Hand-over after the visit to a plastics recycler.

They need a double shaft shredder with a feed hopper, on its own stand, to break rejected crates and housings ahead of their granulator. The waste is polypropylene and polyethylene with walls up to 4 mm. We expect to sell 120 machines a year.

What they asked for:
- At least 150 kg/h over an eight-hour shift, in strips no wider than 40 mm. Length does not matter.
- A 120 litre tub is tipped in at one go. The throat must be at least 500 x 340 mm. The tipper's lip is 1,750 mm above the floor, and the hopper must pass under it.
- The shredder may take 1,500 x 850 mm of floor and 2,000 mm of height. The controls stand apart, on 600 x 800 mm.
- Their take-away conveyor, 650 mm wide and 350 mm high, slides in under the outlet from a long side.
- No more than 1,200 kg in all, for their forklift.
- Supply is 400 V, three-phase, 50 Hz, from a 32 A socket.
- Stray bolts turn up in the waste. The machine must back off from a jam by itself, stop if that fails, and not break its drive.
- Worn surfaces round the cutters must be replaceable with the rotors in place.
- The hall is dusty and gets hosed nearby: electrics to IP54.
- The customer fences the inlet and outlet. His gate has two-channel contacts that must stop the machine. He wants emergency stops at the controls and at the hopper, and no restart without a reset.

We are a mid-sized machine builder with sheet, plate and tube cutting, bending, welding, machining and painting. Foundries, forges, gear cutters, heat treaters, moulders and drive suppliers are within reach.

---

**What a hook has to cut**

A hook 30.5 mm wide and 19 mm deep punches a tongue out of a 4 mm wall. At an assumed shear strength of 30 MPa that takes (30.5 + 2 x 19) x 4 x 30 = 8.2 kN. In a spiral that is symmetrical about the middle, two on each rotor could strike together. The front rotor is driven through gears of 20 and 22 teeth, so that would take 16.4 + 16.4 x 20/22 = 31.3 kN at the driven one. The hooks of each rotor therefore strike singly, at least 12 degrees or 22 mm apart: 8.2 + 8.2 x 20/22 = 15.7 kN.

A 7.5 kW motor at 1,450 rpm gives 49 Nm. Through 49:1 at 95% that is 2,300 Nm at 29.6 rpm, or 2,300 / 0.105 = 21.9 kN at the tip of a 210 mm cutter.

The other load case is a bolt in the nip, which stops the rotor dead. The drive must limit that torque itself.

**Fitting the drive into 1,500 x 850 mm**

| Choice | Taken | Rejected | Why it loses |
|---|---|---|---|
| Motor's position | upright on a right-angle gearbox | in line with the shafts | the gearbox ends 770 mm from the chamber's middle; adapter and motor add 547, the tail 462: 1,779 mm long |
| | | lying across the machine | it reaches 810 mm from the shaft: about 1,090 mm wide |
| Power | 7.5 kW | 5.5 kW | 16.1 kN at the hook, only 0.4 kN above what two hooks need |
| Second rotor | gears from the first | a motor for each rotor | half the power each: 11 kN on a hook that jams alone |
| Overload | current trip and slip clutch | current trip alone | a typical pull-out torque of 2.5 times rated puts 5,750 Nm on a 2,700 Nm gearbox |
| End boxes | split at shaft height | closed end plates | every disc would have to be threaded on inside the chamber |

**Cutters, spacers and fingers**

The shafts are 168 mm apart, so 210 mm cutters overlap by 42 mm and clear the opposite 120 mm spacers by 3 mm. Nine cutters on the driven shaft and ten on the other stand at a pitch of 62 mm. Each is 30.5 mm thick between 31.5 mm spacers, which leaves 0.5 mm at each side and cuts strips about 31 mm wide.

An 80 mm hexagon carries the torque and indexes the cutters. Five cutter patterns, 12 degrees apart, and the hexagon's steps of 60 degrees give each cutter of a rotor an angle of its own. The angles rise from the middle toward both ends by turns, so that the spiral draws the work inward. Nineteen fixed fingers reach to 1.5 mm from the spacers and strip them. At the hooks' tops they leave 342 mm between them; with shoulders 6 mm higher it would be 328 mm, 12 mm less than the throat needs.

Gears of 20 and 22 teeth, module 8, fit the 168 mm centres exactly. The front rotor turns at 26.9 rpm, so the hooks keep meeting new partners.

**Keeping plastic out of the bearings**

Waste meets a 1.5 mm gap round a dirt ring, then a 15 mm space that is open below, a V-ring and a lip seal. Most of what passes the first gap falls out. The lip seal needs an unbroken seat, so each shaft has a one-piece holder in each split bulkhead.

Spherical roller bearings 22213 tolerate shaft bending. Those at the drive end locate the shafts; those at the tail float. Shims of 0.5 to 1.5 mm under the drive-end housings even out the cutters' side gaps.

**Stopping a jam**

The current relay trips at 16 A, about 53 Nm at the motor, and the controller reverses; after three failed tries it is to stop the motor. The clutch slips at 65 Nm, which is 3,030 Nm at the rotor. A sensor beside its drum reports the slip.

The drive shaft's thinnest round section, 59.5 mm, then sees 73 MPa in torsion, before keyway and bending. The gearbox hangs on the shaft and is held by a pin 289 mm to one side of it: 3,030 / 0.289 = 10.5 kN, through a rubber bush.

**Room for the conveyor**

The stand is mostly of 80 x 80 x 6 mm tube. Its long sides have no low rail, only knee braces. At 325 mm from the chamber's middle the tail brace is still 412 mm above the floor. The base frame's top is milled after welding, so that both end boxes stand on one plane.

**Fence and anchors**

The rim is only 485 mm above the hooks, and the outlet is open, so the machine must not run without the customer's fence. With wire links across the gate's terminals it could. They are left open, and it can't start until his gate is connected.

The cabinet tips at an estimated 230 N on its emergency stop unless its skids are anchored. It is delivered with four M10 anchors, to be set before it is first switched on.

**Pieces and processes at 120 a year**

| Pieces | Material | Process | What it asks of the shape |
|---|---|---|---|
| Stand, base frame | S235 tube | saw, drill, weld | straight or mitred ends, vent holes |
| End plates, bulkheads | S355, 35 and 25 mm | cut, mill, bore in pairs | dowels keep the halves as bored |
| Side walls, cheeks | S235 | laser or saw, weld, face | flat pieces, facing allowance |
| Fingers, liners | wear steel 450 HB | cut, machine | few threads, plain outlines |
| Cutters | D2 | mill, harden, grind | flat sides, rounded hexagon corners |
| Shafts, spacers, dirt rings | 42CrMo4 | turn, mill, grind | reliefs where flats and seats end |
| Gears | 16MnCr5 | hob, case harden, grind | open rims |
| Housings, sleeves, seal holders | C45 | turn | seats that must run true are cut in one chucking |
| Torque arm, bracket | S355 | cut, weld, machine | bores finished after welding |
| Hopper | S235, 3 and 4 mm | laser, bend, weld | rim folded from the walls |
| Cabinet shell, roof, door | DC01, 1.5 mm | laser, bend | folded trays and shell |

Nothing is cast to our own pattern. The 480 bearing housings a year need nearly every face turned anyway.

**Bought in**

Motor, gearbox, adapter, clutch coupling, bearings, seals, rubber bush, keys, screws, anchors and all switchgear are bought.

**Order of assembly**

1. Weld, machine and paint the weldments.
2. Set the lower box halves on the base.
3. Build both rotors on the bench, mesh them and lower them in together.
4. Close the upper halves, set the side gaps and fit the liners.
5. Slide in the side walls with their fingers.
6. Draw on the gearbox; fit torque arm, motor and hopper.
7. Wire the panel and door on the bench, then connect the cabinet.

**Check against the brief**

| Target | Verdict |
|---|---|
| 150 kg/h, eight-hour shift | to be tested; 200 to 400 kg/h estimated |
| 4 mm walls | to be tested; on paper 8.2 + 8.2 x 20/22 = 15.7 of 21.9 kN when both rotors bite |
| Strips up to 40 mm | met, about 31 mm; no screen, so some are long |
| 120 litre tub | met, hopper holds about 170 litres |
| Throat 500 x 340 mm | met: 602 x 390 mm at the hopper's foot, and 342 mm between the fingers at the hooks' tops |
| Under 1,750 mm | met, rim at 1,560 mm |
| 1,500 x 850 x 2,000 mm | the model takes 1,316 x 741 x 1,780 mm with the conduit at the back, without free cables and site mounts; to be checked with the larger gearbox |
| Controls on 600 x 800 mm | met, 530 x 700 mm with glands and skids, without free cables |
| Conveyor 650 x 350 mm | met, 412 mm free at its edge |
| 1,200 kg | the model is estimated at 930 kg, plus 7 litres of oil; a tenth more would still pass; to be weighed with the larger gearbox |
| 32 A socket | met, 15.3 A at rated load |
| Backs off, stops, drive survives | missed: the gearbox is too small for a dead stop; circuit provided, to be tested |
| Wear surfaces with rotors in place | met: the liners are halved, and the fingers leave with the side walls once the hopper is off |
| IP54 | to be tested |
| Gate contacts, two stops, reset | met: both stops and the gate lie in both safety channels, nothing starts until the gate is connected, and the safety relay arms only on the reset button |

**Still open**

- Fatigue safety of the drive shaft in a jam is estimated at 1.6, at the bearing's edge and at the keyway's end. It needs a test, and before release the sum must be redone for the larger gearbox, whose bore and weight may change the shaft's end and its bending.

**To be done next**

The gearbox has only 2,700 / 2,300 = 1.17 times the running torque, low for a shredder, and a dead stop loads it to 112% until the slip is detected. It needs a successor with the 1.5 times usual for heavy shocks, at least 1.5 x 2,300 = 3,450 Nm, whose weight, room and bore are to be worked out: the shaft's end must still pass a 65 mm bearing. The model that follows doesn't have it yet, and this holds up its release.

design.py (build123d, millimetres) builds the pieces and their assembly, and ends with product, the parts list, where each made piece names the folder of its shop programs. Its other words: bodies: what moves as one, the first standing still; joins: how the copies of a body hold; joints: a tree, each at 0 in the pose drawn; after: joints that move first; holds_by: the pair that keeps a setting, or hand, or load; stops: copies that meet at the end of a range; couples: gears, screws, belts and cables; followers: pushed along until they touch; order: each copy with the way it comes from, and how far; show: about six seconds of the product at work; pushed: stays until it is moved on; yearly: how many are made in a year; spec: the ratings, loads, sizes and flows of such a product; turn: leaves its place by turning; drives: what moves each axis; tools: tool points with their payload; unit: two parts of one bought reducer or screw; harnesses: wires and cables with their ends, holds and runs, cut to length; fills: oil, gas, sand, potting or vacuum in a vessel, not drawn. Part 1 of 6:

FILE: design.py
"""Double shaft shredder with a 600 mm chamber and one upright 7.5 kW drive."""

from itertools import pairwise
from math import acos, atan2, ceil, cos, degrees, dist, hypot, pi, prod, radians, sin, sqrt, tan

from build123d import *


# The origin lies on the floor under the middle of the cutting chamber.
DRIVE, TAIL = 1, -1  # the ends, along x
REAR, FRONT = 1, -1  # the sides, along y
ENDS, SIDES = (DRIVE, TAIL), (REAR, FRONT)

# Stand and base frame; a section is width, height, wall, corner radius
TUBE = 80
STAND_SECTION = (TUBE, TUBE, 6, 8)
SEAT_SECTION = (120, *STAND_SECTION[1:])  # under the torque bracket
BASE_SECTION = (100, 60, 8, 12)  # hot finished, EN 10210
BASE_FACING = 2  # milled off the base's top once the whole stand is welded and relieved
STAND_L, STAND_W, STAND_H, STAND_X = 1300, 720, 780, 195
CROSS_RAIL_X, LOW_RAIL_Z, BRACE_REACH = 500, 165, 338
FOOT_T, MOUNT_THREAD = 16, 16  # closes the leg and takes the stud of a bolt-down levelling mount
BASE_L, BASE_W, BASE_X = 905, 590, 32.5
# Bosses go into the base's tubes from below, until their shoulders bear under the top wall
BOSS_THREAD, BOSS_THREAD_L, BOSS_NECK_D, BOSS_D, BOSS_PLAY = 12, 26, 24, 32, 0.1
BOSS_BEVEL, BOSS_INSET = 6, 1  # weld grooves in both walls: the upper one is deeper than the facing, and the lower weld stays inside the tube
BASE_DOWEL_Y = 160  # two dowels locate each end box on the base
TAP_ROOM_D = 18  # holes under the seat plate's threads, for the tap, its swarf and the screw's tip
VENT_D = 4  # lets the air out of a tube that is welded shut
LEG_X, LEG_Y = (STAND_L - TUBE) / 2, (STAND_W - TUBE) / 2
LEG_L, BRACE_L = STAND_H - TUBE - FOOT_T, BRACE_REACH * sqrt(2)
RAIL_Z = STAND_H - TUBE / 2
SEAT_L = STAND_X + LEG_X - CROSS_RAIL_X - TUBE
SEAT_X = CROSS_RAIL_X + (TUBE + SEAT_L) / 2
BEARER_RAIL_L = CROSS_RAIL_X - STAND_X + LEG_X - TUBE  # inside each long rail, a tube carries the side of the base
BASE_Z, BASE_H = STAND_H + BASE_SECTION[1] / 2, BASE_SECTION[1] - BASE_FACING
BASE_SIDE_Y, BASE_END_X = (BASE_W - BASE_SECTION[0]) / 2, (BASE_L - BASE_SECTION[0]) / 2

# Chamber; lengths count outward from its middle, heights from the shafts
LOWER_H, UPPER_H = 132, 120
FLOOR_Z = STAND_H + BASE_H
AXIS_Z = FLOOR_Z + LOWER_H
TOP_Z = AXIS_Z + UPPER_H
CHAMBER_Y, INNER_Y, WALL_X = 255, 195, 320
END_FACE = {DRIVE: 450, TAIL: 395}
END_PLATE_T = 35
BULKHEAD_T, LINER_T, CHEEK_T, GEAR_ROOM_T, GEAR_ROOM_INSET = 25, 8, 12, 6, 4
ROOM_L = {end: END_FACE[end] - END_PLATE_T - WALL_X - BULKHEAD_T for end in ENDS}
CHEEK_BEVEL = 4  # weld groove between a tail cheek and its end plate, as the facing leaves it; the weld fills it flush
POCKET_Y, POCKET_W, POCKET_H, POCKET_DEPTH, POCKET_R = 211, 44, 64, 28, 12
POCKET_FLOOR = {"lower": -107, "upper": 14}
SCREW_INSET = 16  # of the pocket screws and grease ports, behind the end face
LINER_THREAD, LINER_SCREWS, LINER_SINK, BULKHEAD_THREAD_L = 8, [(-172, 85), (0, 85), (172, 85)], 0.5, 16
LINER_GAP, LINER_INSET = 1.5, 0.5  # round the dirt rings and at the walls; and short of the split and the top
DROP_GAP, DROP_SLOT_W = 15, 138  # between liner and bulkhead; what passes a dirt ring falls through it, and through the stand
SPLIT_SCREW_Y, SPLIT_THREAD, SPLIT_THREAD_L, SPLIT_SINK, SPLIT_SINK_D = (-205, 0, 205), 10, 22, 20, 18  # they clamp the bulkhead's halves
DOWEL_D, DOWEL_L, DOWEL_Y, DOWEL_DEPTH = 10, 28, 175, 16  # two at each end keep the halves of a box as they were bored
EYE_BOLT, EYE_BOLT_Y, EYE_BOLT_THREAD_L = 10, 125, 20  # for two eye bolts DIN 580 that lift an upper half
OUTLET_H, OUTLET_R = 30, 8  # a tell-tale at the rear of the tail box: grease or liquid there shows that a seal is worn
PORT_D, PORT_PITCH, DRAIN_Z, OIL_LEVEL_Z, FILLER_Z = 20.96, 1.814, -109, -66, 85  # G1/2 ports of the gear room
WEB_T, TOP_FLANGE_T, FOOT_FLANGE_T, END_FLANGE_T = 15, 10, 22, 17
WALL_SHIM_T = 0.5  # a side wall slides in with this play at each end; shims, picked to fit, then fill it
WALL_END = WALL_X - WALL_SHIM_T
TOE_W, TOE_T = 25, 12  # widens a wall's sole under its fingers, so that it stands when it is set down
WALL_EYE_BOLT, WALL_EYE_X, WALL_EYE_THREAD_L = 8, 170, 15  # for two eye bolts DIN 580 that lift a side wall
FLANGE_W = CHAMBER_Y - INNER_Y - WEB_T
FLANGE_SCREW_Y = 239
FLANGE_SCREW_X = [(k - 1.5) * 155 for k in range(4)]
END_SCREW_Z = (30, 86)
FINGER_SCREW_Z = (-13, 93)
FINGER_T, FINGER_GAP, FINGER_THREAD_L = 25, 1.5, 21
# A finger's corners, toward the wall and up from the shaft; its underside meets the cutters' motion at 55 degrees at most, so that chips slide out
FINGER_SHOULDER, FINGER_NOSE, FINGER_TOE, FINGER_HEEL_Z = (70, 94), (36, 56), (5, -65), -90  # the shoulder keeps the throat over 340 wide at the hooks' tops
FINGER_RAIL, FINGER_RAIL_Z = (586, 20, 10), -62
NOTCH_W, NOTCH_DEPTH, NOTCH_R = FINGER_RAIL[1] + 0.4, FINGER_RAIL[2] + 2, 2  # by which a finger sits on the rail

# Rotors
CENTRES, PITCH = 168, 62
SHAFT_Y = CENTRES / 2
CUTTERS = {REAR: 9, FRONT: 10}  # the rear shaft is the driven one
CUTTER_D, CUTTER_ROOT_D, HOOKS, STAGGER, SIDE_GAP = 210, 172, 3, 12, 0.5
HOOK_RAKE, GULLET_R = 20, 8.5
CUTTER_T, SPACER_T = PITCH / 2 - SIDE_GAP, PITCH / 2 + SIDE_GAP  # those of one machine are ground together, alike within 0.01
SPACER_D, SPACER_EDGE, DIRT_RING_T, DIRT_RING_SINK_D = 120, 0.5, 16.5, 87
FLINGER_D, FLINGER_T = 132, 4  # the dirt ring's rim behind the liner; a puller takes it to draw the tail bearing by its inner ring
HEX_AF, HEX_R, HEX_PLAY, HEX_CORNER_D, HEX_TAIL = 80, 8.5, 0.2, 88, 308
HEX_RELIEF_D, HEX_RELIEF_W, HEX_RELIEF_R = 78, 6.5, 4  # the flats of both hexagons run out in such a relief
SHOULDER_D, SHOULDER_END, COLLAR_STEP_D = 100, 318, 95  # the stack's shoulder seats a V-ring; the step behind it lets a puller at the collar ring
COLLAR_D, SLEEVE_D, THRUST_SLEEVE_L = 100, 80, 83  # the lip seals run on these
THRUST_TRACK_L, THRUST_CONE_L = 32, 8
COLLAR_X, COLLAR_BORE, COLLAR_SEAT_END = 322.5, 90, 346
MODULE, TEETH, BACKLASH, PRESSURE_ANGLE, HOB_TIP_R = 8, {REAR: 20, FRONT: 22}, 0.5, 20, 1.6
GEAR_X, GEAR_W, GEAR_EDGE = 350, 60, 1.5
GEAR_SEAT_END = GEAR_X + GEAR_W - 1  # the gears sit on a hexagon as large as the cutters'
RING_BORE_D = 75  # of spacers, dirt rings and gears, before their hexagon is cut
GEAR_SLEEVE_RIM_D, GEAR_SLEEVE_RIM_T = 98, 5
JOURNAL_R, SLEEVE_SINK = 7.5, 5  # the fillet from a hexagon to its journal, and the sleeve's chamfer that clears it
DRIVE_KEY, MOTOR_KEY = (18, 11, 200, 7, 4.4), (10, 8, 56, 5, 3.3)  # DIN 6885: width, height, length, depth in shaft and hub
KEYWAY_R, KEY_EDGE = 0.5, 0.6
CUTTER_X = {side: [(k - (CUTTERS[side] - 1) / 2) * PITCH for k in range(CUTTERS[side])] for side in SIDES}
SPACER_X = {side: CUTTER_X[-side] for side in SIDES}
STACK_END = {REAR: SPACER_X[REAR][-1] + SPACER_T / 2, FRONT: CUTTER_X[FRONT][-1] + CUTTER_T / 2}

# Bearings and housings; lengths count outward from the face on which a housing's flange bears
BEARING_BORE, BEARING_D, BEARING_W = 65, 120, 31  # spherical roller bearing 22213
# The tail bearings float, and those at the drive end locate the shafts. There a circlip holds the outer ring in its housing,
# and shim rings DIN 988, made up to need, take up its end play
SHIM_T = 1
BEARING_SHIM = (100, BEARING_D, SHIM_T)
CIRCLIP_T, CIRCLIP_BACK, CIRCLIP_LUG, CIRCLIP_EYE_D, CIRCLIP_GAP, CIRCLIP_GROOVE_D, CIRCLIP_GROOVE_W = 4, 9.7, 11, 3.5, 30, 124, 4.15  # DIN 472, 120 x 4; the gap is in degrees
# Slotted half shims under the flange of each drive end housing set its rotor, so that the cutters' side gaps are even.
# They are picked from 0.5 to 1.5 thick, and slide in and out past the slackened screws
SETTING_SHIM_T, SETTING_SHIM_GAP = 1, 1
HOUSING_FACE = {DRIVE: END_FACE[DRIVE] + SETTING_SHIM_T, TAIL: END_FACE[TAIL]}
TAB_WASHER_T, LOCK_NUT_T, LOCK_NUT_D, JOURNAL_L = 1.5, 12, 85, 48  # MB13 and KM13 on M65 x 2, at the tail
NUT_PITCH, NUT_THREAD_L, TAB_SLOT_W, TAB_SLOT_DEPTH, TAB_H = 2, 18.5, 8, 2.7, 2.5  # for the tab of an MB13
NUT_RELIEF_D, NUT_RELIEF_W, NUT_RELIEF_R = 62, 4, 2.5  # it lies under the bearing, so that the tab washer sits on the full thread
HOUSING_D, HOUSING_L, HOUSING_SPIGOT, HOUSING_MOUTH_D = 134, 66, 10, 90
HOUSING_FLANGE_D, HOUSING_FLANGE_T, HOUSING_CIRCLE, HOUSING_SCREWS = 166, 20, 150, 8
HOUSING_NOSE_D, HOUSING_NOSE_L, HOUSING_BLEND = 104, 5, 5
# Two threads in the flange take jack screws, or the rods of a puller that bears on the shaft's end and draws housing and bearing off together.
# Two more draw the locating carrier out after them, with its seal
DRAW_THREAD, CARRIER_THREAD, CARRIER_THREAD_L, CARRIER_CIRCLE = 8, 6, 9, 106
ABUTMENT_D, CARRIER_BORE = 108, 92  # where the shoulder meets a bearing's outer ring, and behind the bearing seal
SEAT_DEPTH, SHAFT_HOLE_D, HOUSING_THREAD_L = 30, 104, 18  # in the end plates
CARRIER_L = SEAT_DEPTH - CIRCLIP_T  # a carrier's nose ends where the circlip's groove begins
SEAT_LEAD = (HOUSING_D + 1, 1.5)  # diameter and depth of the step that leads the spigot in
CHAMBER_SEAL, BEARING_SEAL, DRIVE_SEAL = (COLLAR_D, 130, 12), (SLEEVE_D, 100, 10), (75, HOUSING_MOUTH_D, 10)  # DIN 3760 AS
SEAL_PRESS = 0.3  # by which the rubber rims of seals and caps are sold oversize
HOLDER_D, HOLDER_L, HOLDER_WALL, HOLDER_HOLE_D, HOLDER_GROOVE = 144, 20, 4, 103, (139.2, 8, 12)  # carries a chamber seal in the split bulkhead
V_RING_H, V_RING_SEAT, V_RING_W, V_RING_GRIP = 6, 6.8, 9.5, 1  # V-ring VA-100
O_RING_CORD, GREASE_HOLE_D, GREASE_HOLE_Z = 3, 4, SEAT_DEPTH - SCREW_INSET  # on the seal carriers
O_RING_GROOVE, GREASE_GROOVE = (129.2, 4, 7.6), (130, GREASE_HOLE_Z - 3, GREASE_HOLE_Z + 3)  # diameter, from, to
# At the tail a housing's spigot bears on the carrier's step; at the drive end an O-ring lies between them, which any setting shim squeezes by 10 to 30%
SPIGOT_CORD, CARRIER_STEP = 5, {DRIVE: GREASE_GROOVE[2], TAIL: SEAT_DEPTH - HOUSING_SPIGOT}
SPIGOT_GAP = CARRIER_STEP[TAIL] + SETTING_SHIM_T - CARRIER_STEP[DRIVE]
NIPPLE_THREAD, NIPPLE_PITCH, NIPPLE_THREAD_L, NIPPLE_SINK, NIPPLE_SINK_D, GREASE_WAY_D = 10, 1, 9, 8, 18, 5
# Fresh grease passes through the bearing and drives the old out under the housing, where a plug is taken out meanwhile
GREASE_DRAIN, GREASE_PLUG_L, GREASE_PLUG_SINK = Plane((0, -HOUSING_D / 2, 42), z_dir=(0, -1, 0)), 8, 1

# Gearbox, adapter and motor
GEARBOX_X, GEARBOX_W, GEARBOX_FOOT, GEARBOX_TOP, INPUT_OFFSET = 650, 174, 212, 263, 26
HOLLOW_BORE, HOLLOW_D, HOLLOW_L = 60, 85, 240
END_WASHER_D, END_WASHER_T = 72, 12
# At the drive end a screw in each shaft's tip, set to 100 Nm, clamps gear, sleeves and bearing, so that no thread or slot notches the journal
END_THREAD, END_THREAD_L, END_CENTRE_D, IDLER_WASHER_D = 16, 32, 20, 78
INPUT_FLANGE_D, INPUT_SPIGOT_D, INPUT_CIRCLE, INPUT_FLANGE_T = 250, 180, 215, 15
ADAPTER_H = 112
MOTOR_FLANGE_D, MOTOR_SPIGOT_D, MOTOR_CIRCLE, MOTOR_FLANGE_T = 300, 230, 265, 16  # IEC 132 B5
MOTOR_SHAFT_D, MOTOR_SHAFT_L, MOTOR_KEY_Z = 38, 80, -47  # IEC 132
MOTOR_H, MOTOR_CORE_D, COWL_D, COWL_Z = 435, 216, 262, 313
TERMINAL_BOX, TERMINAL_BOX_Z, MOTOR_GLAND_X = 96, 186, 154
RATING_PLATE, RATING_PLATE_R = (84, 28, 0.5), 126
ROTOR_D, ROTOR_L, ROTOR_Z = 136, 150, 105
HUB_D, HUB_L, HUB_GAP, SPIDER_T = 80, 45, 24, 18  # jaw coupling size 38
# The coupling's upper half is a friction torque limiter; its heights count from the end of the motor's shaft
SLIP_NM, CLUTCH_D, CLUTCH_WALL, CLUTCH_FLOOR = 65, 94, 5, 6
CLUTCH_HUB_D, CLUTCH_HUB_L, CLUTCH_WEB_Z, CLUTCH_WEB_T, LINING_D, LINING_T, SET_SCREW_Z = 54, 64, 24, 8, 82, 3, 14
SETTING_NUT_T, TOMMY_D, TOMMY_DEPTH, TOMMY_HOLES = 12, 8, 7, 12  # one tommy bar turns the setting nut while another holds the hub
# At the adapter's rear a flush sensor M12 x 1 counts the lobes of the clutch's drum, and so sees it slip.
# Between the lobes, steel is over three times the sensor's range away
SENSOR_D, SENSOR_L, SENSOR_RANGE, SENSOR_NUT_T, SENSOR_BOSS_D, SENSOR_BOSS_R, SENSOR_ANGLE, CLUTCH_LOBES = 12, 50, 2, 4, 24, 66, 150, 2
SENSOR_GAP = SENSOR_RANGE / 2
# Between the next two ribs a window under a slotted cover airs the clutch, shows its linings and lets the bars in; heights count from the gearbox
WINDOW_W, WINDOW_H, WINDOW_R, WINDOW_Z, WINDOW_PAD_R, WINDOW_ANGLE = 60, 52, 4, 66, 72, 67.5
COVER_W, COVER_H, COVER_T, COVER_THREAD, COVER_THREAD_L, COVER_SCREW_X = 92, 56, 2, 6, 15, 38
COVER_SLOTS, COVER_SLOT_W, COVER_SLOT_L = 7, 4, 40  # too narrow for a finger
MOTOR_WATTS, MOTOR_RPM, EFFICIENCY = 7500, 1450, 0.95
STAGES = (10 / 3, 3.5, 4.2)  # helical, bevel, helical: 49 to 1
RATIO = prod(STAGES)
MOTOR_Y = SHAFT_Y - INPUT_OFFSET
INPUT_Z = AXIS_Z + GEARBOX_TOP
MOTOR_Z = INPUT_Z + ADAPTER_H
HUB_Z = MOTOR_Z - MOTOR_SHAFT_L
BEARING_FACE, HOLLOW_FACE = HOUSING_FACE[DRIVE] + BEARING_W, GEARBOX_X - HOLLOW_L / 2
SHAFT_TIP = {REAR: HOLLOW_FACE + HOLLOW_L - END_WASHER_T - 2, FRONT: BEARING_FACE - 1}
BLEND_L, BLEND_RUN_OUT, BLEND_R = 11, 6, 25  # under the gearbox sleeve the drive shaft blends from its journal into the keyed seat
# Ground seats of the shafts: bearings k5, gearbox g6, collar ring r6; DIN 509 E undercuts at their shoulders
BEARING_FIT_D, GEARBOX_FIT_D, SLEEVE_PLAY = BEARING_BORE + 0.01, HOLLOW_BORE - 0.02, 0.06
COLLAR_FIT_D, SLEEVE_FIT_D = COLLAR_BORE + 0.06, BEARING_BORE - SLEEVE_PLAY
UNDERCUT_R, UNDERCUT_DEPTH, UNDERCUT_W = 1.6, 0.3, 4
RATED_NM = round(MOTOR_WATTS / (MOTOR_RPM * pi / 30) * RATIO * EFFICIENCY, -1)
JAM_NM = round(SLIP_NM * RATIO * EFFICIENCY, -1)  # the clutch keeps the motor's pull-out torque and the shock of its rotor from gearbox and shafts

# Torque arm and bracket; the arm's heights count from the pin
PIN_X, PIN_Y, PIN_Z, PIN_D = 698, -205, 1030, 25
ARM_W, ARM_TOP, ARM_BOTTOM, ARM_T, ARM_PAD_T, ARM_PAD_H, ARM_R = 176, 152, -163, 20, 25, 160, 4
ARM_SCREWS = [(x, z) for z in (103, -127) for x in (-60, 60)]
ARM_SPARE_RISE, ARM_WEB_X, ARM_WEB_T, ARM_WEB_H = 26, 673, 15, 190
ARM_HOLES = [(x, z + rise) for x, z in ARM_SCREWS for rise in (0, ARM_SPARE_RISE)]
EYE_D, EYE_L, BUSH_D, BUSH_L = 85, 80, 52, 84
EYE_BORE, LUG_GAP = BUSH_D - 0.08, BUSH_L + 1  # the bush is pressed into the eye, and drops freely between the welded lugs
LUG_W, LUG_T, LUG_HOLE_D, LUG_HOLE_Z = 80, 35, 18, 53
BRACKET_L, BRACKET_W, BRACKET_T, SEAT_T, BRACKET_THREAD = 275, 130, 12, 20, 16
BRACKET_SCREWS = [(x, y) for x in (-112, 0, 112) for y in (-30, 30)]
ARM_Y = SHAFT_Y - GEARBOX_FOOT
BRACKET_FRONT, BRACKET_TOP = TUBE / 2 - LEG_Y - PIN_Y, STAND_H + SEAT_T + BRACKET_T
LUG_H = PIN_Z - BRACKET_TOP
PIN_HEAD_AF, PIN_HEAD_H, PIN_GRIP = 32, 15, LUG_GAP + 2 * LUG_T
PIN_THREAD, PIN_THREAD_L, PIN_RELIEF_D, PIN_RELIEF_W = 20, 26, 16.4, 5

# Hopper
HOPPER_T, HOPPER_BEND_R, HOPPER_FLANGE_T = 3, 3, 4
THROAT_X, THROAT_Y = 304, 198
HOPPER_H, HOPPER_FLARE, RIM_OUT, RIM_H = 466, 14, 158, 40
FLARE = radians(HOPPER_FLARE)
KNEE_Z, LIP_Y, LIP_L = (size - HOPPER_T - HOPPER_BEND_R for size in (HOPPER_H, RIM_OUT, RIM_H))
KNEE_Y = KNEE_Z * tan(FLARE) + HOPPER_BEND_R / cos(FLARE)
HOPPER_SLANT = (KNEE_Z + HOPPER_BEND_R * sin(FLARE)) / cos(FLARE)
# A second emergency stop sits on a pad on the hopper's tail wall, within reach of the rim
STATION_RISE, STATION_W, STATION_H, STATION_LUG_W, STATION_LUG_T, STATION_SCREW_Y, STATION_PAD_T = 170, 72, 56, 18, 4, 46, 8
STATION_SOCKET_D, STATION_SOCKET_L, STATION_PLUG_L = 12, 10, 42  # a connector M12 x 1, which is pulled when the hopper comes off

# Control cabinet; places count from the floor under the middle of its front, which faces away from the shredder
CABINET_X, CABINET_Y = 165, 1110
CABINET_W, CABINET_D, CABINET_H, ROOF_H = 450, 300, 1300, 35
SHEET_T, SHEET_R, CABINET_FLOOR_Z = 1.5, 1.5, 20
FRAME_T, OPENING_R = 4, 5  # the front, which carries hinges and locks
CABINET_FLOOR_T, TOP_FRAME_T, TOP_FRAME_W = 6, 6, 35  # the floor takes the feet, and the frame the roof's screws
DOOR_W, DOOR_H, DOOR_DEPTH, DOOR_GAP, DOOR_Z, DOOR_LAP = 410, 1120, 17, 4, 680, 20
FOAM_W, FOAM_T, FOAM_GAP, DOOR_FOAM_GAP = 12, 6, 4, 4.5  # the strip in roof and door, and what it is squeezed to in each
DOOR_FACE, SHELL_H = DOOR_GAP + DOOR_DEPTH, CABINET_H - SHEET_T - FOAM_GAP
OPENING_W, OPENING_H = DOOR_W - 2 * DOOR_LAP, DOOR_H - 2 * DOOR_LAP
COAMING_T, COAMING_H = 3, DOOR_FACE - SHEET_T - DOOR_FOAM_GAP  # flat bar on edge round the opening: it sheds water and takes the door's seal
COAMING_W = OPENING_W + 2 * COAMING_T
CABINET_FOOT_L, CABINET_FOOT_W, CABINET_FOOT_X, ANCHOR_INSET = 700, 60, 235, 30  # two skids, with a hole for an M10 anchor at each end
ROOF_OUT, ROOF_THREAD, ROOF_SCREW_INSET = SHEET_T + 3, 6, 24  # the lips stand off the walls, so that water drips from them
ROOF_SCREWS = [(end * (CABINET_W / 2 - ROOF_SCREW_INSET), side * (CABINET_D / 2 - ROOF_SCREW_INSET)) for end in ENDS for side in SIDES]
ROOF_SPACER, ROOF_WASHER = (6.4, 15, FOAM_GAP), (6.7, 11, 1)  # bore, outside, thickness; the screws draw the roof down on the spacers
HINGE_X, HINGE_Y, KNUCKLE_L, HINGE_PIN_L, DOOR_SWING = -DOOR_W / 2 - 8, 14, 30, 33, 120
HINGE_Z = LOCK_Z = (300, 1060)  # held at these heights, the door presses its seal evenly
E_CLIP, E_CLIP_Z = (5, 11, 0.7), KNUCKLE_L + 0.2  # DIN 6799: groove, outside, thickness; it keeps the door on its pins
LOCK_X, DEVICE_HOLE, DEVICE_L, DEVICE_NUT_T, BARREL_L, BUTTON_TRAVEL = 163, 22.5, 48, 6, 20, 4
DEVICE_NOTCH_W, DEVICE_NOTCH_H, LOCK_FLATS = 3.2, 24.1, 20.1  # against turning: the notch of IEC 60947-5-1, and the flats of a quarter-turn lock
DEVICE_GASKET, GLAND_GASKET, GASKET_GAP = (22, 28, 1.5), (25, 28.5, 1.5), 1.2  # bore, outside, thickness, and what they are squeezed to
DEVICE_FACE, STOP_DISC = DOOR_FACE + GASKET_GAP, (24, 60, 2)
CAM_L, CAM_W, CAM_T, CAM_RAMP, CAM_RAMP_ANGLE = 54, 28, 5, 12, 15  # the ramp rises twice as far as the seal is squeezed
BUTTONS, LAMPS = [(80, 1090), (0, 1090), (-80, 1090)], [(40, 1170), (-40, 1170)]  # start, stop, reverse; run, fault
STOP_BUTTON, RESET_BUTTON = (0, 990), (-80, 990)
SWITCH_SHAFT, SWITCH_PIN_D, SWITCH_PIN_L, SWITCH_PIN_INSET, HANDLE_BORE = 6, 3, 16, 12, 18  # the isolator's coupling to the door
GLAND_Y, GLAND_Z, GLAND_HOLE = (-160, -80), 55, 25.5  # for the motor cable and the supply cable
CONTROL_GLAND_Y, CONTROL_GLAND_HOLE, CONTROL_GASKET = (-240, -200, -160), 16.5, (16, 19.5, 1.5)  # in the left wall: hopper's stop, speed sensor, the site's guard
PANEL_W, PANEL_H, PANEL_T, PANEL_Z = 350, 880, 4, 770
BEARER_W, BEARER_L, BEARER_Z, PANEL_SCREW_X = 20, 420, (-425, 425), (-150, 150)
PANEL_SCREWS = [(x, z) for x in PANEL_SCREW_X for z in BEARER_Z]
PANEL_Y = SHEET_T - CABINET_D + BEARER_W
DIN_RAIL_L, DIN_RAIL_H, DIN_RAIL_Z, DIN_SCREW_X = 260, 7.5, (300, 120, -60, -240), (-120, 120)  # EN 60715, 35 x 7.5
PANEL_FACE = PANEL_Y + PANEL_T
DIN_RAIL_Y = PANEL_FACE + DIN_RAIL_H
# A cross duct lies over each rail, between two upright ducts: the one at +x takes the 400 V wires, and the one at the hinges the 24 V wires
DUCT_W, DUCT_H, DUCT_ROOT, DUCT_PITCH, DUCT_SLOT, DUCT_X, DUCT_RISE = 30, 60, 8, 15, 10, 155, 90
CROSS_DUCT_Z = [z + DUCT_RISE for z in DIN_RAIL_Z]
DUCT_Z, DUCT_L, CROSS_DUCT_L = (CROSS_DUCT_Z[0] + CROSS_DUCT_Z[-1]) / 2, CROSS_DUCT_Z[0] - CROSS_DUCT_Z[-1] + DUCT_W, 2 * DUCT_X - DUCT_W - 6
DUCT_SCREWS, CROSS_DUCT_SCREWS = (-230, 0, 230), (-100, 100)  # along the duct
# Wire entries: 400 V in a tier near the rail and 24 V in one before it, so that the two keep apart in the cross ducts too
POWER, CONTROL = range(2)
TIER_OUT, ENTRY_D, TERMINAL_DEPTH, NOSE_H = (13, 37), (5.5, 4), 8, 18
# Switchgear: rail, places along it, width, height, depth, and the terminals of each tier as "above / below", from the operator's left
SWITCHGEAR = {
    "Motor breaker": (0, (100,), 54, 85, 70, "1 3 5 / 2 4 6", "/"),
    "Control breaker": (0, (54,), 36, 85, 70, "1 3 / 2 4", "/"),
    "Power supply": (0, (8,), 45, 100, 105, "/ L1 L2 PE", "L+ M /"),
    "Distribution terminal": (0, (-32, -55), 22, 58, 48, "/", "1 2 3 4 / 5 6 7 8"),
    "Safety relay": (0, (-90,), 45, 100, 110, "/", "A1 13 23 S11 S12 S21 S22 / A2 14 24 Y1 Y2 S33 S34"),
    "Line contactor": (1, (106,), 45, 85, 92, "1 3 5 / 2 4 6", "21 31 A1 / 22 32 A2"),
    "Contactor": (1, (60, 14), 45, 85, 92, "1 3 5 / 2 4 6", "21 31 A1 / 22 32 A2"),
    "Controller": (1, (-65,), 108, 90, 58, "/", "L+ M I1 I2 I3 I4 I5 I6 I7 I8 / 1L Q1 Q2 2L Q3 Q4 Q5 Q6"),
    "Isolator body": (2, (90,), 54, 75, 70, "2 4 6 / 1 3 5", "/"),
    "Overload relay": (2, (39,), 45, 75, 90, "1 3 5 / 2 4 6", "95 96 /"),
    "Current relay": (2, (-8,), 45, 90, 100, "/ K L", "11 14 A1 A2 /"),
    "Speed monitor": (2, (-43,), 22.5, 90, 100, "/", "11 14 A1 A2 / L+ IN M"),
    "Door socket": (2, (-90,), 68, 58, 48, "/", "1 2 3 4 5 6 7 8 9 10 11 12 13 /"),
    "Terminal": (3, (101, 90, 79, 33, 22, 11), 10, 58, 48, "a / b", "/"),
    "Earth terminal": (3, (68, 0, 112), 10, 58, 48, "a / b", "/"),
    "Control terminal": (3, (-66, -43, -89), 22, 58, 48, "/", "1a 2a 3a 4a / 1b 2b 3b 4b"),
    "End bracket": (3, (122, 58, 43, -10, -27, -105), 8, 50, 36, "/", "/"),
}
SOCKET_MOUTH = (66.4, 15.4, 8.5)  # takes a pluggable terminal block of 13 ways at 5.08
# What stands on their fronts (toggles, armature, dials, display): width, height, depth
FRONTS = {
    "Motor breaker": (48, 8, 10), "Control breaker": (30, 8, 10), "Line contactor": (24, 10, 3), "Contactor": (24, 10, 3),
    "Overload relay": (12, 12, 3), "Current relay": (12, 12, 3), "Speed monitor": (12, 12, 3), "Controller": (60, 28, 1),
}
ISOLATOR_X, ISOLATOR_Z, ISOLATOR_DEPTH = SWITCHGEAR["Isolator body"][1][0], PANEL_Z + DIN_RAIL_Z[SWITCHGEAR["Isolator body"][0]], SWITCHGEAR["Isolator body"][4]

# What holds the wiring
MAINS_D, FIELD_D = 17, 5  # rubber cable H07RN-F 4G6, and the cables of sensor and hopper's stop
CONDUIT_BORE, CONDUIT_D = 12, 16  # the corrugated conduit round these two
DOOR_CABLE_D, LOOM_D = 11, 17  # the door's control cable, alone and in a spiral wrap with the door's bond
PLUG_AT, PLUG_D, PLUG_L, PLUG_CIRCLE, PLUG_GRIP_L, PLUG_TERMINAL_Z = (870, -1650), 70, 150, 30, 25, 78  # the supply cable ends here
CLAMP_Z, CLAMP_W, CLAMP_T, CLAMP_SCREW_X = 365, 15, 1.5, 19  # P-clips hold both mains cables under their terminals
FIELD_MOUNT_X = (-69, -40)  # beside them, tie mounts hold the cables of the hopper's stop and the sensor
BRIDGE_W, BRIDGE_L, BRIDGE_H, BRIDGE_T, MOUNT_W = 8, 12, 5, 1.5, 25  # the bridge of a tie mount or saddle, for ties 4.8 wide
TIE_HOLE, TIE_HOLE_PITCH, TIE_PLATE_T, TIE_PLATE_R = 6, 14, 3, 8  # in loom tabs and cable stay a tie passes through two holes
# Saddles on the machine's back: on top of the rear rail, behind it, down the tail leg, on the tail box, and on the hopper's tail wall (across, up)
TOP_SADDLE_X, RAIL_SADDLE_X, LEG_SADDLE_Z = 485, range(405, -321, -145), range(650, 89, -140)
BOX_SADDLE_Z, HOPPER_SADDLE = {"upper box": 1050, "lower box": 905}, (165, 75)
STAY_Y, STAY_Z, STAY_TIE_Y, STAY_TIE_Z = (66, 132), (-64, 240), 114, (220, 90, -40)  # a plate on the gearbox's spare flange holes; from the hollow shaft
# The door's loom hangs in a loop between two tabs, on the wall and on the door; both lean it away from the frame's edge
LOOM_TAB_L, LOOM_TAB_W, LOOM_TAB_TIE, LOOM_LEAN, LOOM_Z, WALL_TAB_Y, DOOR_TAB_X = 46, 32, 33, 20, 600, -110, -120
TRUNK_X, TRUNK_Z, BRANCH_Z, BRANCH_LEAD = -150, (730, 845, 960, 1085), (1040, 1130), 40  # it runs up the door, and along the rows of devices
WALL_EARTH, DOOR_EARTH, BOND_MOUNT = (-70, 720), (-65, 715), (150, 425)  # the studs of the door's bond, and the tie mount of the shell's
SHELL_EARTH, STAND_EARTH, RING_T = (195, PANEL_Y, PANEL_Z + BEARER_Z[0]), (CROSS_RAIL_X + 20, 250, STAND_H), 1  # two more studs; and a ring lug's palm

# Fasteners by thread: pitch; tap drill; clearance hole; socket head and key; hexagon, head and nut height; washer
COARSE_PITCH = {4: 0.7, 5: 0.8, 6: 1, 8: 1.25, 10: 1.5, 12: 1.75, 16: 2, 20: 2.5}
TAP_DRILL = {4: 3.3, 6: 5, 8: 6.8, 10: 8.5, 12: 10.2, 16: 14}
CLEARANCE = {4: 4.5, 5: 5.5, 6: 6.6, 8: 9, 10: 11, 12: 13.5, 16: 17.5}
SOCKET = {5: (8.5, 4), 6: (10, 5), 8: (13, 6), 10: (16, 8), 12: (18, 10), 16: (24, 14)}
COUNTERSUNK = {8: (17.92, 5), 16: (33.6, 10)}
HEXAGON = {5: (8, 3.5, 4.7), 6: (10, 4, 5.2), 12: (18, 7.5, 10.8), 20: (30, 12.5, 18)}
WASHER = {6: (6.4, 12, 1.6), 10: (10.5, 20, 2), 12: (13, 24, 2.5), 20: (21, 37, 3)}
SPRING_WASHER = {5: (5.1, 8.8, 1.6), 6: (6.1, 9.9, 1.6), 8: (8.1, 12.7, 2), 10: (10.2, 16, 2.5), 12: (12.2, 18, 2.5), 16: (16.2, 24.4, 3.5)}  # DIN 7980
PIN_CENTRE_D, SHAFT_CENTRE_D = 6, 13  # mouths of 60 degree centre holes

UP = (Align.CENTER, Align.CENTER, Align.MIN)
DOWN = (Align.CENTER, Align.CENTER, Align.MAX)


# ---------------------------------------------------------------- shared shapes


def polar(radius, angle):
    return radius * cos(radians(angle)), radius * sin(radians(angle))


def circle_of(diameter, count, start=0):
    return [polar(diameter / 2, start + k * 360 / count) for k in range(count)]


def turned(*outline):
    """A body of revolution about Z from its (radius, z) outline; a third number rounds that corner."""
    with BuildPart() as part:
        with BuildSketch(Plane.XZ) as sketch:
            with BuildLine():
                Polyline(*[corner[:2] for corner in outline], close=True)
            make_face()
            for r, z, radius in (corner for corner in outline if len(corner) == 3):
                fillet(sketch.vertices().sort_by_distance((r, z, 0))[0], radius)
        revolve(axis=Axis.Z)
    return part.part


def ring(bore, outside, length, edge=0):
    with BuildPart() as part:
        Cylinder(outside / 2, length, align=UP)
        Hole(bore / 2)
        if edge:
            chamfer(part.edges().filter_by(GeomType.CIRCLE), edge)
    return part.part


def plate(x0, x1, y0, y1, thickness, holes=()):
    """A rectangle standing on z = 0, with through holes (x, y, diameter)."""
    with BuildPart() as part:
        with BuildSketch():
            with Locations((x0, y0)):
                Rectangle(x1 - x0, y1 - y0, align=Align.MIN)
            for x, y, diameter in holes:
                with Locations((x, y)):
                    Circle(diameter / 2, mode=Mode.SUBTRACT)
        extrude(amount=thickness)
    return part.part


def hexagon(across_flats, height):
    """A hexagon with both ends chamfered, standing on z = 0."""
    flat, corner, edge = across_flats / 2, across_flats * 0.58, across_flats * 0.06
    with BuildPart() as part:
        with BuildSketch():
            RegularPolygon(flat, 6, major_radius=False)
        extrude(amount=height)
        add(turned((0, 0), (flat - 0.2, 0), (corner, edge), (corner, height - edge), (flat - 0.2, height), (0, height)), mode=Mode.INTERSECT)
    return part.part


def vent_side(mitred, brace):
    """A brace is vented toward the rear, a mitred rail on its short side, a square-cut one underneath."""
    return Vector(0, 0, 1) if brace else Vector(0, 1, 0) if mitred else Vector(0, 0, -1)


def tube(length, section, mitred=False, holes=(), vented=True, brace=False):
    """A hollow section along X about the origin; mitres shorten its +Y side; holes (x, y, diameter) pass through along Z."""
    wide, high, wall, corner = section
    with BuildPart() as part:
        with BuildSketch(Plane.YZ):
            RectangleRounded(wide, high, corner)
            RectangleRounded(wide - 2 * wall, high - 2 * wall, corner - wall, mode=Mode.SUBTRACT)
        extrude(amount=length / 2, both=True)
        for end in ENDS if mitred else ():
            split(bisect_by=Plane((end * length / 2, -wide / 2, 0), z_dir=(-end, -1, 0)))
        for x, y, diameter in holes:
            with Locations((x, y)):
                Hole(diameter / 2)
        if vented:
            with Locations(Plane((0, 0, 0), z_dir=vent_side(mitred, brace))):
                Cylinder(VENT_D / 2, wide, align=UP, mode=Mode.SUBTRACT)
    return part.part


def blind_hole(diameter, depth):
    """What a drill takes away below z = 0; its point lies beyond the depth."""
    return turned((0, 0), (diameter / 2, 0), (diameter / 2, -depth), (0, -depth - 0.3 * diameter))


def blind_thread(thread, depth, fine_pitch=None):
    """What a blind tapped hole takes away below z = 0: the thread, and the core hole three pitches deeper."""
    core, pitch = (thread - fine_pitch, fine_pitch) if fine_pitch else (TAP_DRILL[thread], COARSE_PITCH[thread])
    with BuildPart() as part:
        Cylinder(thread / 2, depth, align=DOWN)
        add(blind_hole(core, depth + 3 * pitch))
    return part.part


def centre_hole(mouth):
    """What a 60 degree centre takes away above z = 0."""
    return turned((0, 0), (mouth / 2, 0), (0, mouth / 2 / tan(radians(30))))


# ---------------------------------------------------------------- stand and base frame

DRIVE_RAIL_HOLES = [(PIN_Y + y, STAND_X + LEG_X - PIN_X - x, TAP_ROOM_D) for x, y in BRACKET_SCREWS[4:]]
SEAT_RAIL_HOLES = [(PIN_X + x - SEAT_X, y, TAP_ROOM_D) for x, y in BRACKET_SCREWS[:4]]
BASE_SIDE_HOLES = {side: [(side * (BASE_X - x), BASE_SIDE_Y - FLANGE_SCREW_Y, BOSS_NECK_D) for x in FLANGE_SCREW_X] for side in SIDES}
BASE_END_HOLES = {
    end: [(side * y, BASE_END_X + end * BASE_X - END_FACE[end] + SCREW_INSET, BOSS_NECK_D) for side in SIDES for y in (POCKET_Y, BASE_DOWEL_Y)] for end in ENDS
}
DOWEL_HOLE = {"lower": DOWEL_D - 0.02, "upper": DOWEL_D + 0.05}  # a dowel is pressed into the lower piece, and the upper one slips over it


def make_long_rail():
    return tube(STAND_L, STAND_SECTION, mitred=True)


def make_tail_rail():
    return tube(STAND_W, STAND_SECTION, mitred=True)


def make_drive_rail():
    return tube(STAND_W, STAND_SECTION, mitred=True, holes=DRIVE_RAIL_HOLES)


def make_cross_rail():
    return tube(STAND_W - 2 * TUBE, STAND_SECTION)


def make_bearer_rail():
    return tube(BEARER_RAIL_L, STAND_SECTION)


def make_seat_rail():
    return tube(SEAT_L, SEAT_SECTION, holes=SEAT_RAIL_HOLES)


def make_leg():  # it breathes through its foot plate
    return tube(LEG_L, STAND_SECTION, vented=False)


def make_knee_brace():
    return tube(BRACE_L, STAND_SECTION, mitred=True, brace=True)


def make_foot_plate():
    with BuildPart() as part:
        with BuildSketch():
            RectangleRounded(TUBE, TUBE, STAND_SECTION[3])
        extrude(amount=FOOT_T)
        Hole(MOUNT_THREAD / 2)
    return part.part

def base_tube(length, holes):
    """The holes for the bosses are countersunk for the weld in the top wall, and opened out in the bottom one."""
    top = BASE_SECTION[1] / 2
    with BuildPart() as part:
        add(tube(length, BASE_SECTION, mitred=True))
        for x, y, diameter in holes:
            with Locations((x, y, top)):
                CounterSinkHole(diameter / 2, diameter / 2 + BOSS_BEVEL, top, counter_sink_angle=90)
            with Locations((x, y)):
                Cylinder(BOSS_D / 2, top, align=DOWN, mode=Mode.SUBTRACT)
        split(bisect_by=Plane.XY.offset(FLOOR_Z - BASE_Z), keep=Keep.BOTTOM)
    return part.part


def make_base_side():
    return base_tube(BASE_L, BASE_SIDE_HOLES[REAR])


def make_base_front():
    return base_tube(BASE_L, BASE_SIDE_HOLES[FRONT])


def make_base_drive_end():
    return base_tube(BASE_W, BASE_END_HOLES[DRIVE])


def make_base_tail_end():
    return base_tube(BASE_W, BASE_END_HOLES[TAIL])


def boss_blank():
    """Passes through both walls of a tube; its top, z = 0, is faced with the base."""
    neck, body, shoulder, foot = (BOSS_NECK_D - BOSS_PLAY) / 2, (BOSS_D - BOSS_PLAY) / 2, BASE_FACING - BASE_SECTION[2], BOSS_INSET - BASE_H
    return turned((0, 0), (neck, 0), (neck, shoulder), (body, shoulder), (body, foot + BOSS_BEVEL), (body - BOSS_BEVEL, foot), (0, foot))


def make_base_boss():
    with BuildPart() as part:
        add(boss_blank())
        add(blind_thread(BOSS_THREAD, BOSS_THREAD_L), mode=Mode.SUBTRACT)
    return part.part


def make_dowel_boss():
    with BuildPart() as part:
        add(boss_blank())
        Hole(DOWEL_HOLE["lower"] / 2, DOWEL_DEPTH)
    return part.part


# ---------------------------------------------------------------- end boxes: X across the machine, Y up from the shafts, Z outward

HALF = {"lower": (-LOWER_H, 0), "upper": (0, UPPER_H)}
AWAY = {"lower": -1, "upper": 1}
SHAFT_PLACES = [(side * SHAFT_Y, 0) for side in SIDES]
HOUSING_HOLES = circle_of(HOUSING_CIRCLE, HOUSING_SCREWS, 180 / HOUSING_SCREWS)
POCKET_SCREW_Z = END_PLATE_T - SCREW_INSET
PORT_X = END_PLATE_T / 2
EYE_BOLT_PLACES = [(side * EYE_BOLT_Y, UPPER_H, BULKHEAD_T / 2) for side in SIDES]


def from_above(x, y):
    """On an edge of an end plate that looks up, in line with the pocket screws."""
    return Location((x, y, POCKET_SCREW_Z), (-90, 0, 0))


def from_below(x, y):
    return Location((x, y, POCKET_SCREW_Z), (90, 0, 0))


def split_screws(height):
    return [(x, height, BULKHEAD_T / 2) for x in SPLIT_SCREW_Y]


def housing_threads(half):
    return [(shaft + x, y) for shaft, _ in SHAFT_PLACES for x, y in HOUSING_HOLES if y * AWAY[half] > 0]


def end_plate(half):
    """Half of both housing seats, two dowel holes, and a pocket each side for the screw that holds it down."""
    wide, bottom, floor = CHAMBER_Y - CHEEK_T, HALF[half][0], POCKET_FLOOR[half]
    on_split = from_above if half == "lower" else from_below
    with BuildPart() as part:
        add(plate(-wide, wide, *HALF[half], END_PLATE_T, [(x, y, SHAFT_HOLE_D) for x, y in SHAFT_PLACES]))
        with Locations(*[(x, y, END_PLATE_T) for x, y in SHAFT_PLACES]):
            CounterBoreHole(HOUSING_D / 2, SEAT_LEAD[0] / 2, SEAT_LEAD[1], SEAT_DEPTH)
        with Locations(*[(x, y, END_PLATE_T) for x, y in housing_threads(half)]):
            add(blind_thread(8, HOUSING_THREAD_L), mode=Mode.SUBTRACT)
        with BuildSketch(Plane.XY.offset(END_PLATE_T)):
            with Locations(*[(side * POCKET_Y, floor + POCKET_H / 2) for side in SIDES]):
                RectangleRounded(POCKET_W, POCKET_H, POCKET_R)
        extrude(amount=-POCKET_DEPTH, mode=Mode.SUBTRACT)
        with Locations(*[from_below(side * POCKET_Y, bottom) for side in SIDES]):
            Hole(CLEARANCE[12] / 2, floor - bottom + 1)
        with Locations(*[on_split(side * DOWEL_Y, 0) for side in SIDES]):
            Hole(DOWEL_HOLE[half] / 2, DOWEL_DEPTH)
    return part.part


def make_lower_end_plate():
    with BuildPart() as part:
        add(end_plate("lower"))
        with Locations(*[from_above(side * POCKET_Y, 0) for side in SIDES]):
            Hole(12 / 2, 1 - POCKET_FLOOR["lower"] - POCKET_H)
        with Locations(*[from_below(side * BASE_DOWEL_Y, -LOWER_H) for side in SIDES]):
            Hole(DOWEL_HOLE["upper"] / 2, DOWEL_DEPTH)
    return part.part


def make_upper_end_plate():
    with BuildPart() as part:
        add(end_plate("upper"))
        # a sunk M10 x 1 grease port leads down to each housing seat
        with Locations(*[from_above(x, UPPER_H) for x, _ in SHAFT_PLACES]):
            CounterBoreHole(GREASE_WAY_D / 2, NIPPLE_SINK_D / 2, NIPPLE_SINK, UPPER_H - HOUSING_D / 2 + 1)
            add(blind_thread(NIPPLE_THREAD, NIPPLE_SINK + NIPPLE_THREAD_L, NIPPLE_PITCH), mode=Mode.SUBTRACT)
    return part.part


def bulkhead_threads(half):
    """By thread: the places of the liner's outer screws, and of the side walls' screws."""
    places = {LINER_THREAD: LINER_SCREWS[::2], 10: [(side * FLANGE_SCREW_Y, z) for side in SIDES for z in END_SCREW_Z]}
    return {thread: [(x, y * AWAY[half]) for x, y in pattern] for thread, pattern in places.items()}


def bulkhead(half):
    """Half of the seats of both seal holders. The threads for liner and side walls are blind, so that no oil passes them."""
    with BuildPart() as part:
        add(plate(-CHAMBER_Y, CHAMBER_Y, *HALF[half], BULKHEAD_T, [(x, y, SHAFT_HOLE_D) for x, y in SHAFT_PLACES]))
        with Locations(*SHAFT_PLACES):
            Hole(HOLDER_D / 2, HOLDER_L)
        for thread, places in bulkhead_threads(half).items():
            with Locations(*[Location((x, y, 0), (180, 0, 0)) for x, y in places]):
                add(blind_thread(thread, BULKHEAD_THREAD_L), mode=Mode.SUBTRACT)
    return part.part


def make_lower_bulkhead():
    with BuildPart() as part:
        add(bulkhead("lower"))
        with Locations(*[Location(place, (-90, 0, 0)) for place in split_screws(0)]):
            add(blind_thread(SPLIT_THREAD, SPLIT_THREAD_L), mode=Mode.SUBTRACT)
    return part.part


def make_upper_bulkhead():
    with BuildPart() as part:
        add(bulkhead("upper"))
        with Locations(*[Location(place, (-90, 0, 0)) for place in EYE_BOLT_PLACES]):
            add(blind_thread(EYE_BOLT, EYE_BOLT_THREAD_L), mode=Mode.SUBTRACT)
        with Locations(*[Location(place, (-90, 0, 0)) for place in split_screws(UPPER_H)]):
            CounterBoreHole(CLEARANCE[SPLIT_THREAD] / 2, SPLIT_SINK_D / 2, SPLIT_SINK)
    return part.part


def cheek(end, half, *ports):
    reach = (ROOM_L[end] + END_PLATE_T) / 2
    return plate(-reach, reach, *HALF[half], CHEEK_T, [(PORT_X, z, PORT_D) for z in ports])


def make_lower_gear_cheek():
    return cheek(DRIVE, "lower")


def make_upper_gear_cheek():
    return cheek(DRIVE, "upper")


def make_drain_cheek():
    return cheek(DRIVE, "lower", DRAIN_Z, OIL_LEVEL_Z)


def make_filler_cheek():
    return cheek(DRIVE, "upper", FILLER_Z)


def tail_cheek(half):
    """Its outer end lies toward +X, and is bevelled on the side of the end plate."""
    with BuildPart() as part:
        add(cheek(TAIL, half))
        chamfer(part.edges().group_by(Axis.X)[-1].sort_by(Axis.Z)[0], CHEEK_BEVEL)
    return part.part


def make_lower_tail_cheek():
    return tail_cheek("lower")


def dirt_outlet():
    """A notch as wide as the dry gap, in the cheek's lower corner at the bulkhead."""
    with BuildSketch() as sketch:
        with Locations((-(ROOM_L[TAIL] + END_PLATE_T) / 2, -LOWER_H)):
            RectangleRounded(2 * ROOM_L[TAIL], 2 * OUTLET_H, OUTLET_R)
    return sketch.sketch


def make_outlet_cheek():
    with BuildPart() as part:
        add(tail_cheek("lower"))
        extrude(dirt_outlet(), amount=CHEEK_T, mode=Mode.SUBTRACT)
    return part.part


def make_upper_tail_cheek():
    return tail_cheek("upper")


def make_gear_room_plate():  # floor and roof of the gear room
    wide = CHAMBER_Y - CHEEK_T
    return plate(-ROOM_L[DRIVE] / 2, ROOM_L[DRIVE] / 2, -wide, wide, GEAR_ROOM_T)


def make_liner():  # wear plate; its gap round the dirt rings is the first stage of the seal
    wide = INNER_Y - LINER_GAP
    with BuildPart() as part:
        add(plate(-wide, wide, LINER_INSET, UPPER_H - LINER_INSET, LINER_T, [(x, y, SPACER_D + 2 * LINER_GAP) for x, y in SHAFT_PLACES]))
        with Locations(*[(x, y, LINER_T) for x, y in LINER_SCREWS]):
            CounterSinkHole(CLEARANCE[LINER_THREAD] / 2, COUNTERSUNK[LINER_THREAD][0] / 2 + LINER_SINK, counter_sink_angle=90)
    return part.part


def make_liner_spacer():  # holds both liners off the bulkhead and the seal holders in it; its slots are open below, and it is tapped for the middle screws
    wide, high = INNER_Y - LINER_GAP, UPPER_H - LINER_INSET
    holes = [(x, way * y, CLEARANCE[LINER_THREAD] if x else LINER_THREAD) for x, y in LINER_SCREWS for way in AWAY.values()]
    with BuildPart() as part:
        add(plate(-wide, wide, -high, high, DROP_GAP, holes))
        with BuildSketch():
            with Locations(*[(x, -UPPER_H) for x, _ in SHAFT_PLACES]):
                SlotCenterToCenter(2 * UPPER_H, DROP_SLOT_W, rotation=90)
        extrude(amount=DROP_GAP, mode=Mode.SUBTRACT)
    return part.part


# ---------------------------------------------------------------- side walls

FLANGE_HOLE = FLANGE_SCREW_Y - INNER_Y - WEB_T
WALL_EYE_PLACES = [(end * WALL_EYE_X, UPPER_H, WEB_T / 2) for end in ENDS]
END_FLANGE_HOLES = [(FLANGE_HOLE, way * z, CLEARANCE[10]) for way in AWAY.values() for z in END_SCREW_Z]


def wall_web(side):
    holes = [(x, z, CLEARANCE[10]) for x in SPACER_X[side] for z in FINGER_SCREW_Z]
    with BuildPart() as part:
        add(plate(-WALL_END, WALL_END, -LOWER_H, UPPER_H, WEB_T, holes))
        with Locations(*[Location(place, (-90, 0, 0)) for place in WALL_EYE_PLACES]):
            add(blind_thread(WALL_EYE_BOLT, WALL_EYE_THREAD_L), mode=Mode.SUBTRACT)
    return part.part


def make_rear_wall():
    return wall_web(REAR)


def make_front_wall():
    return wall_web(FRONT)


def long_flange(thickness):
    return plate(-WALL_END, WALL_END, 0, FLANGE_W, thickness, [(x, FLANGE_HOLE, CLEARANCE[12]) for x in FLANGE_SCREW_X])


def make_top_flange():
    return long_flange(TOP_FLANGE_T)


def make_foot_flange():
    return long_flange(FOOT_FLANGE_T)


def make_end_flange():
    """Its top face is the end of the wall."""
    return plate(0, FLANGE_W, FOOT_FLANGE_T - LOWER_H, UPPER_H - TOP_FLANGE_T, END_FLANGE_T, END_FLANGE_HOLES)


def make_wall_shim():
    return plate(-WEB_T, FLANGE_W, -LOWER_H, UPPER_H, WALL_SHIM_T, END_FLANGE_HOLES)


def make_toe_bar():
    return plate(-FINGER_RAIL[0] / 2, FINGER_RAIL[0] / 2, -TOE_W / 2, TOE_W / 2, TOE_T)


def make_finger_rail():
    length, high, thick = FINGER_RAIL
    return plate(-length / 2, length / 2, -high / 2, high / 2, thick)


def make_finger():
    """Strips a spacer: the origin is on the shaft, the wall toward +X."""
    back, nose = INNER_Y - SHAFT_Y, SPACER_D / 2 + FINGER_GAP
    with BuildPart() as part:
        with BuildSketch():
            Polygon((back, FINGER_HEEL_Z), (back, UPPER_H), FINGER_SHOULDER, FINGER_NOSE, (FINGER_NOSE[0], 0), (FINGER_TOE[0], 0), FINGER_TOE, align=None)
            Circle(nose, mode=Mode.SUBTRACT)
            with Locations((back, FINGER_RAIL_Z)):
                RectangleRounded(2 * NOTCH_DEPTH, NOTCH_W, NOTCH_R, mode=Mode.SUBTRACT)
        extrude(amount=FINGER_T / 2, both=True)
        with Locations(*[Location((back, z, 0), (0, 90, 0)) for z in FINGER_SCREW_Z]):
            add(blind_thread(10, FINGER_THREAD_L), mode=Mode.SUBTRACT)
    return part.part


# ---------------------------------------------------------------- rotors: Z along the shaft, keyway and tab slots toward +Y


def hex_bore():
    with BuildSketch() as sketch:
        RegularPolygon(HEX_AF / 2, 6, major_radius=False)
        fillet(sketch.vertices(), HEX_R)
    return sketch.sketch


def hook(angle=0):
    """Raked face, gullet and relieved back, from the edge of one hook to that of the next; each edge is a wedge of 63 degrees."""
    tip, root, rake = CUTTER_D / 2, CUTTER_ROOT_D / 2, radians(HOOK_RAKE)
    face_l = tip * cos(rake) - sqrt((root + GULLET_R) ** 2 - (tip * sin(rake) - GULLET_R) ** 2)
    with BuildLine():
        face = PolarLine(polar(tip, angle), face_l, angle + 180 + HOOK_RAKE)
        centre = face @ 1 + Vector(polar(GULLET_R, angle + 90 + HOOK_RAKE))
        gullet = TangentArc(face @ 1, centre.normalized() * root, tangent=face % 1)
        back = TangentArc(gullet @ 1, polar(tip, angle + 360 / HOOKS), tangent=gullet % 1)
    return [face, gullet, back]
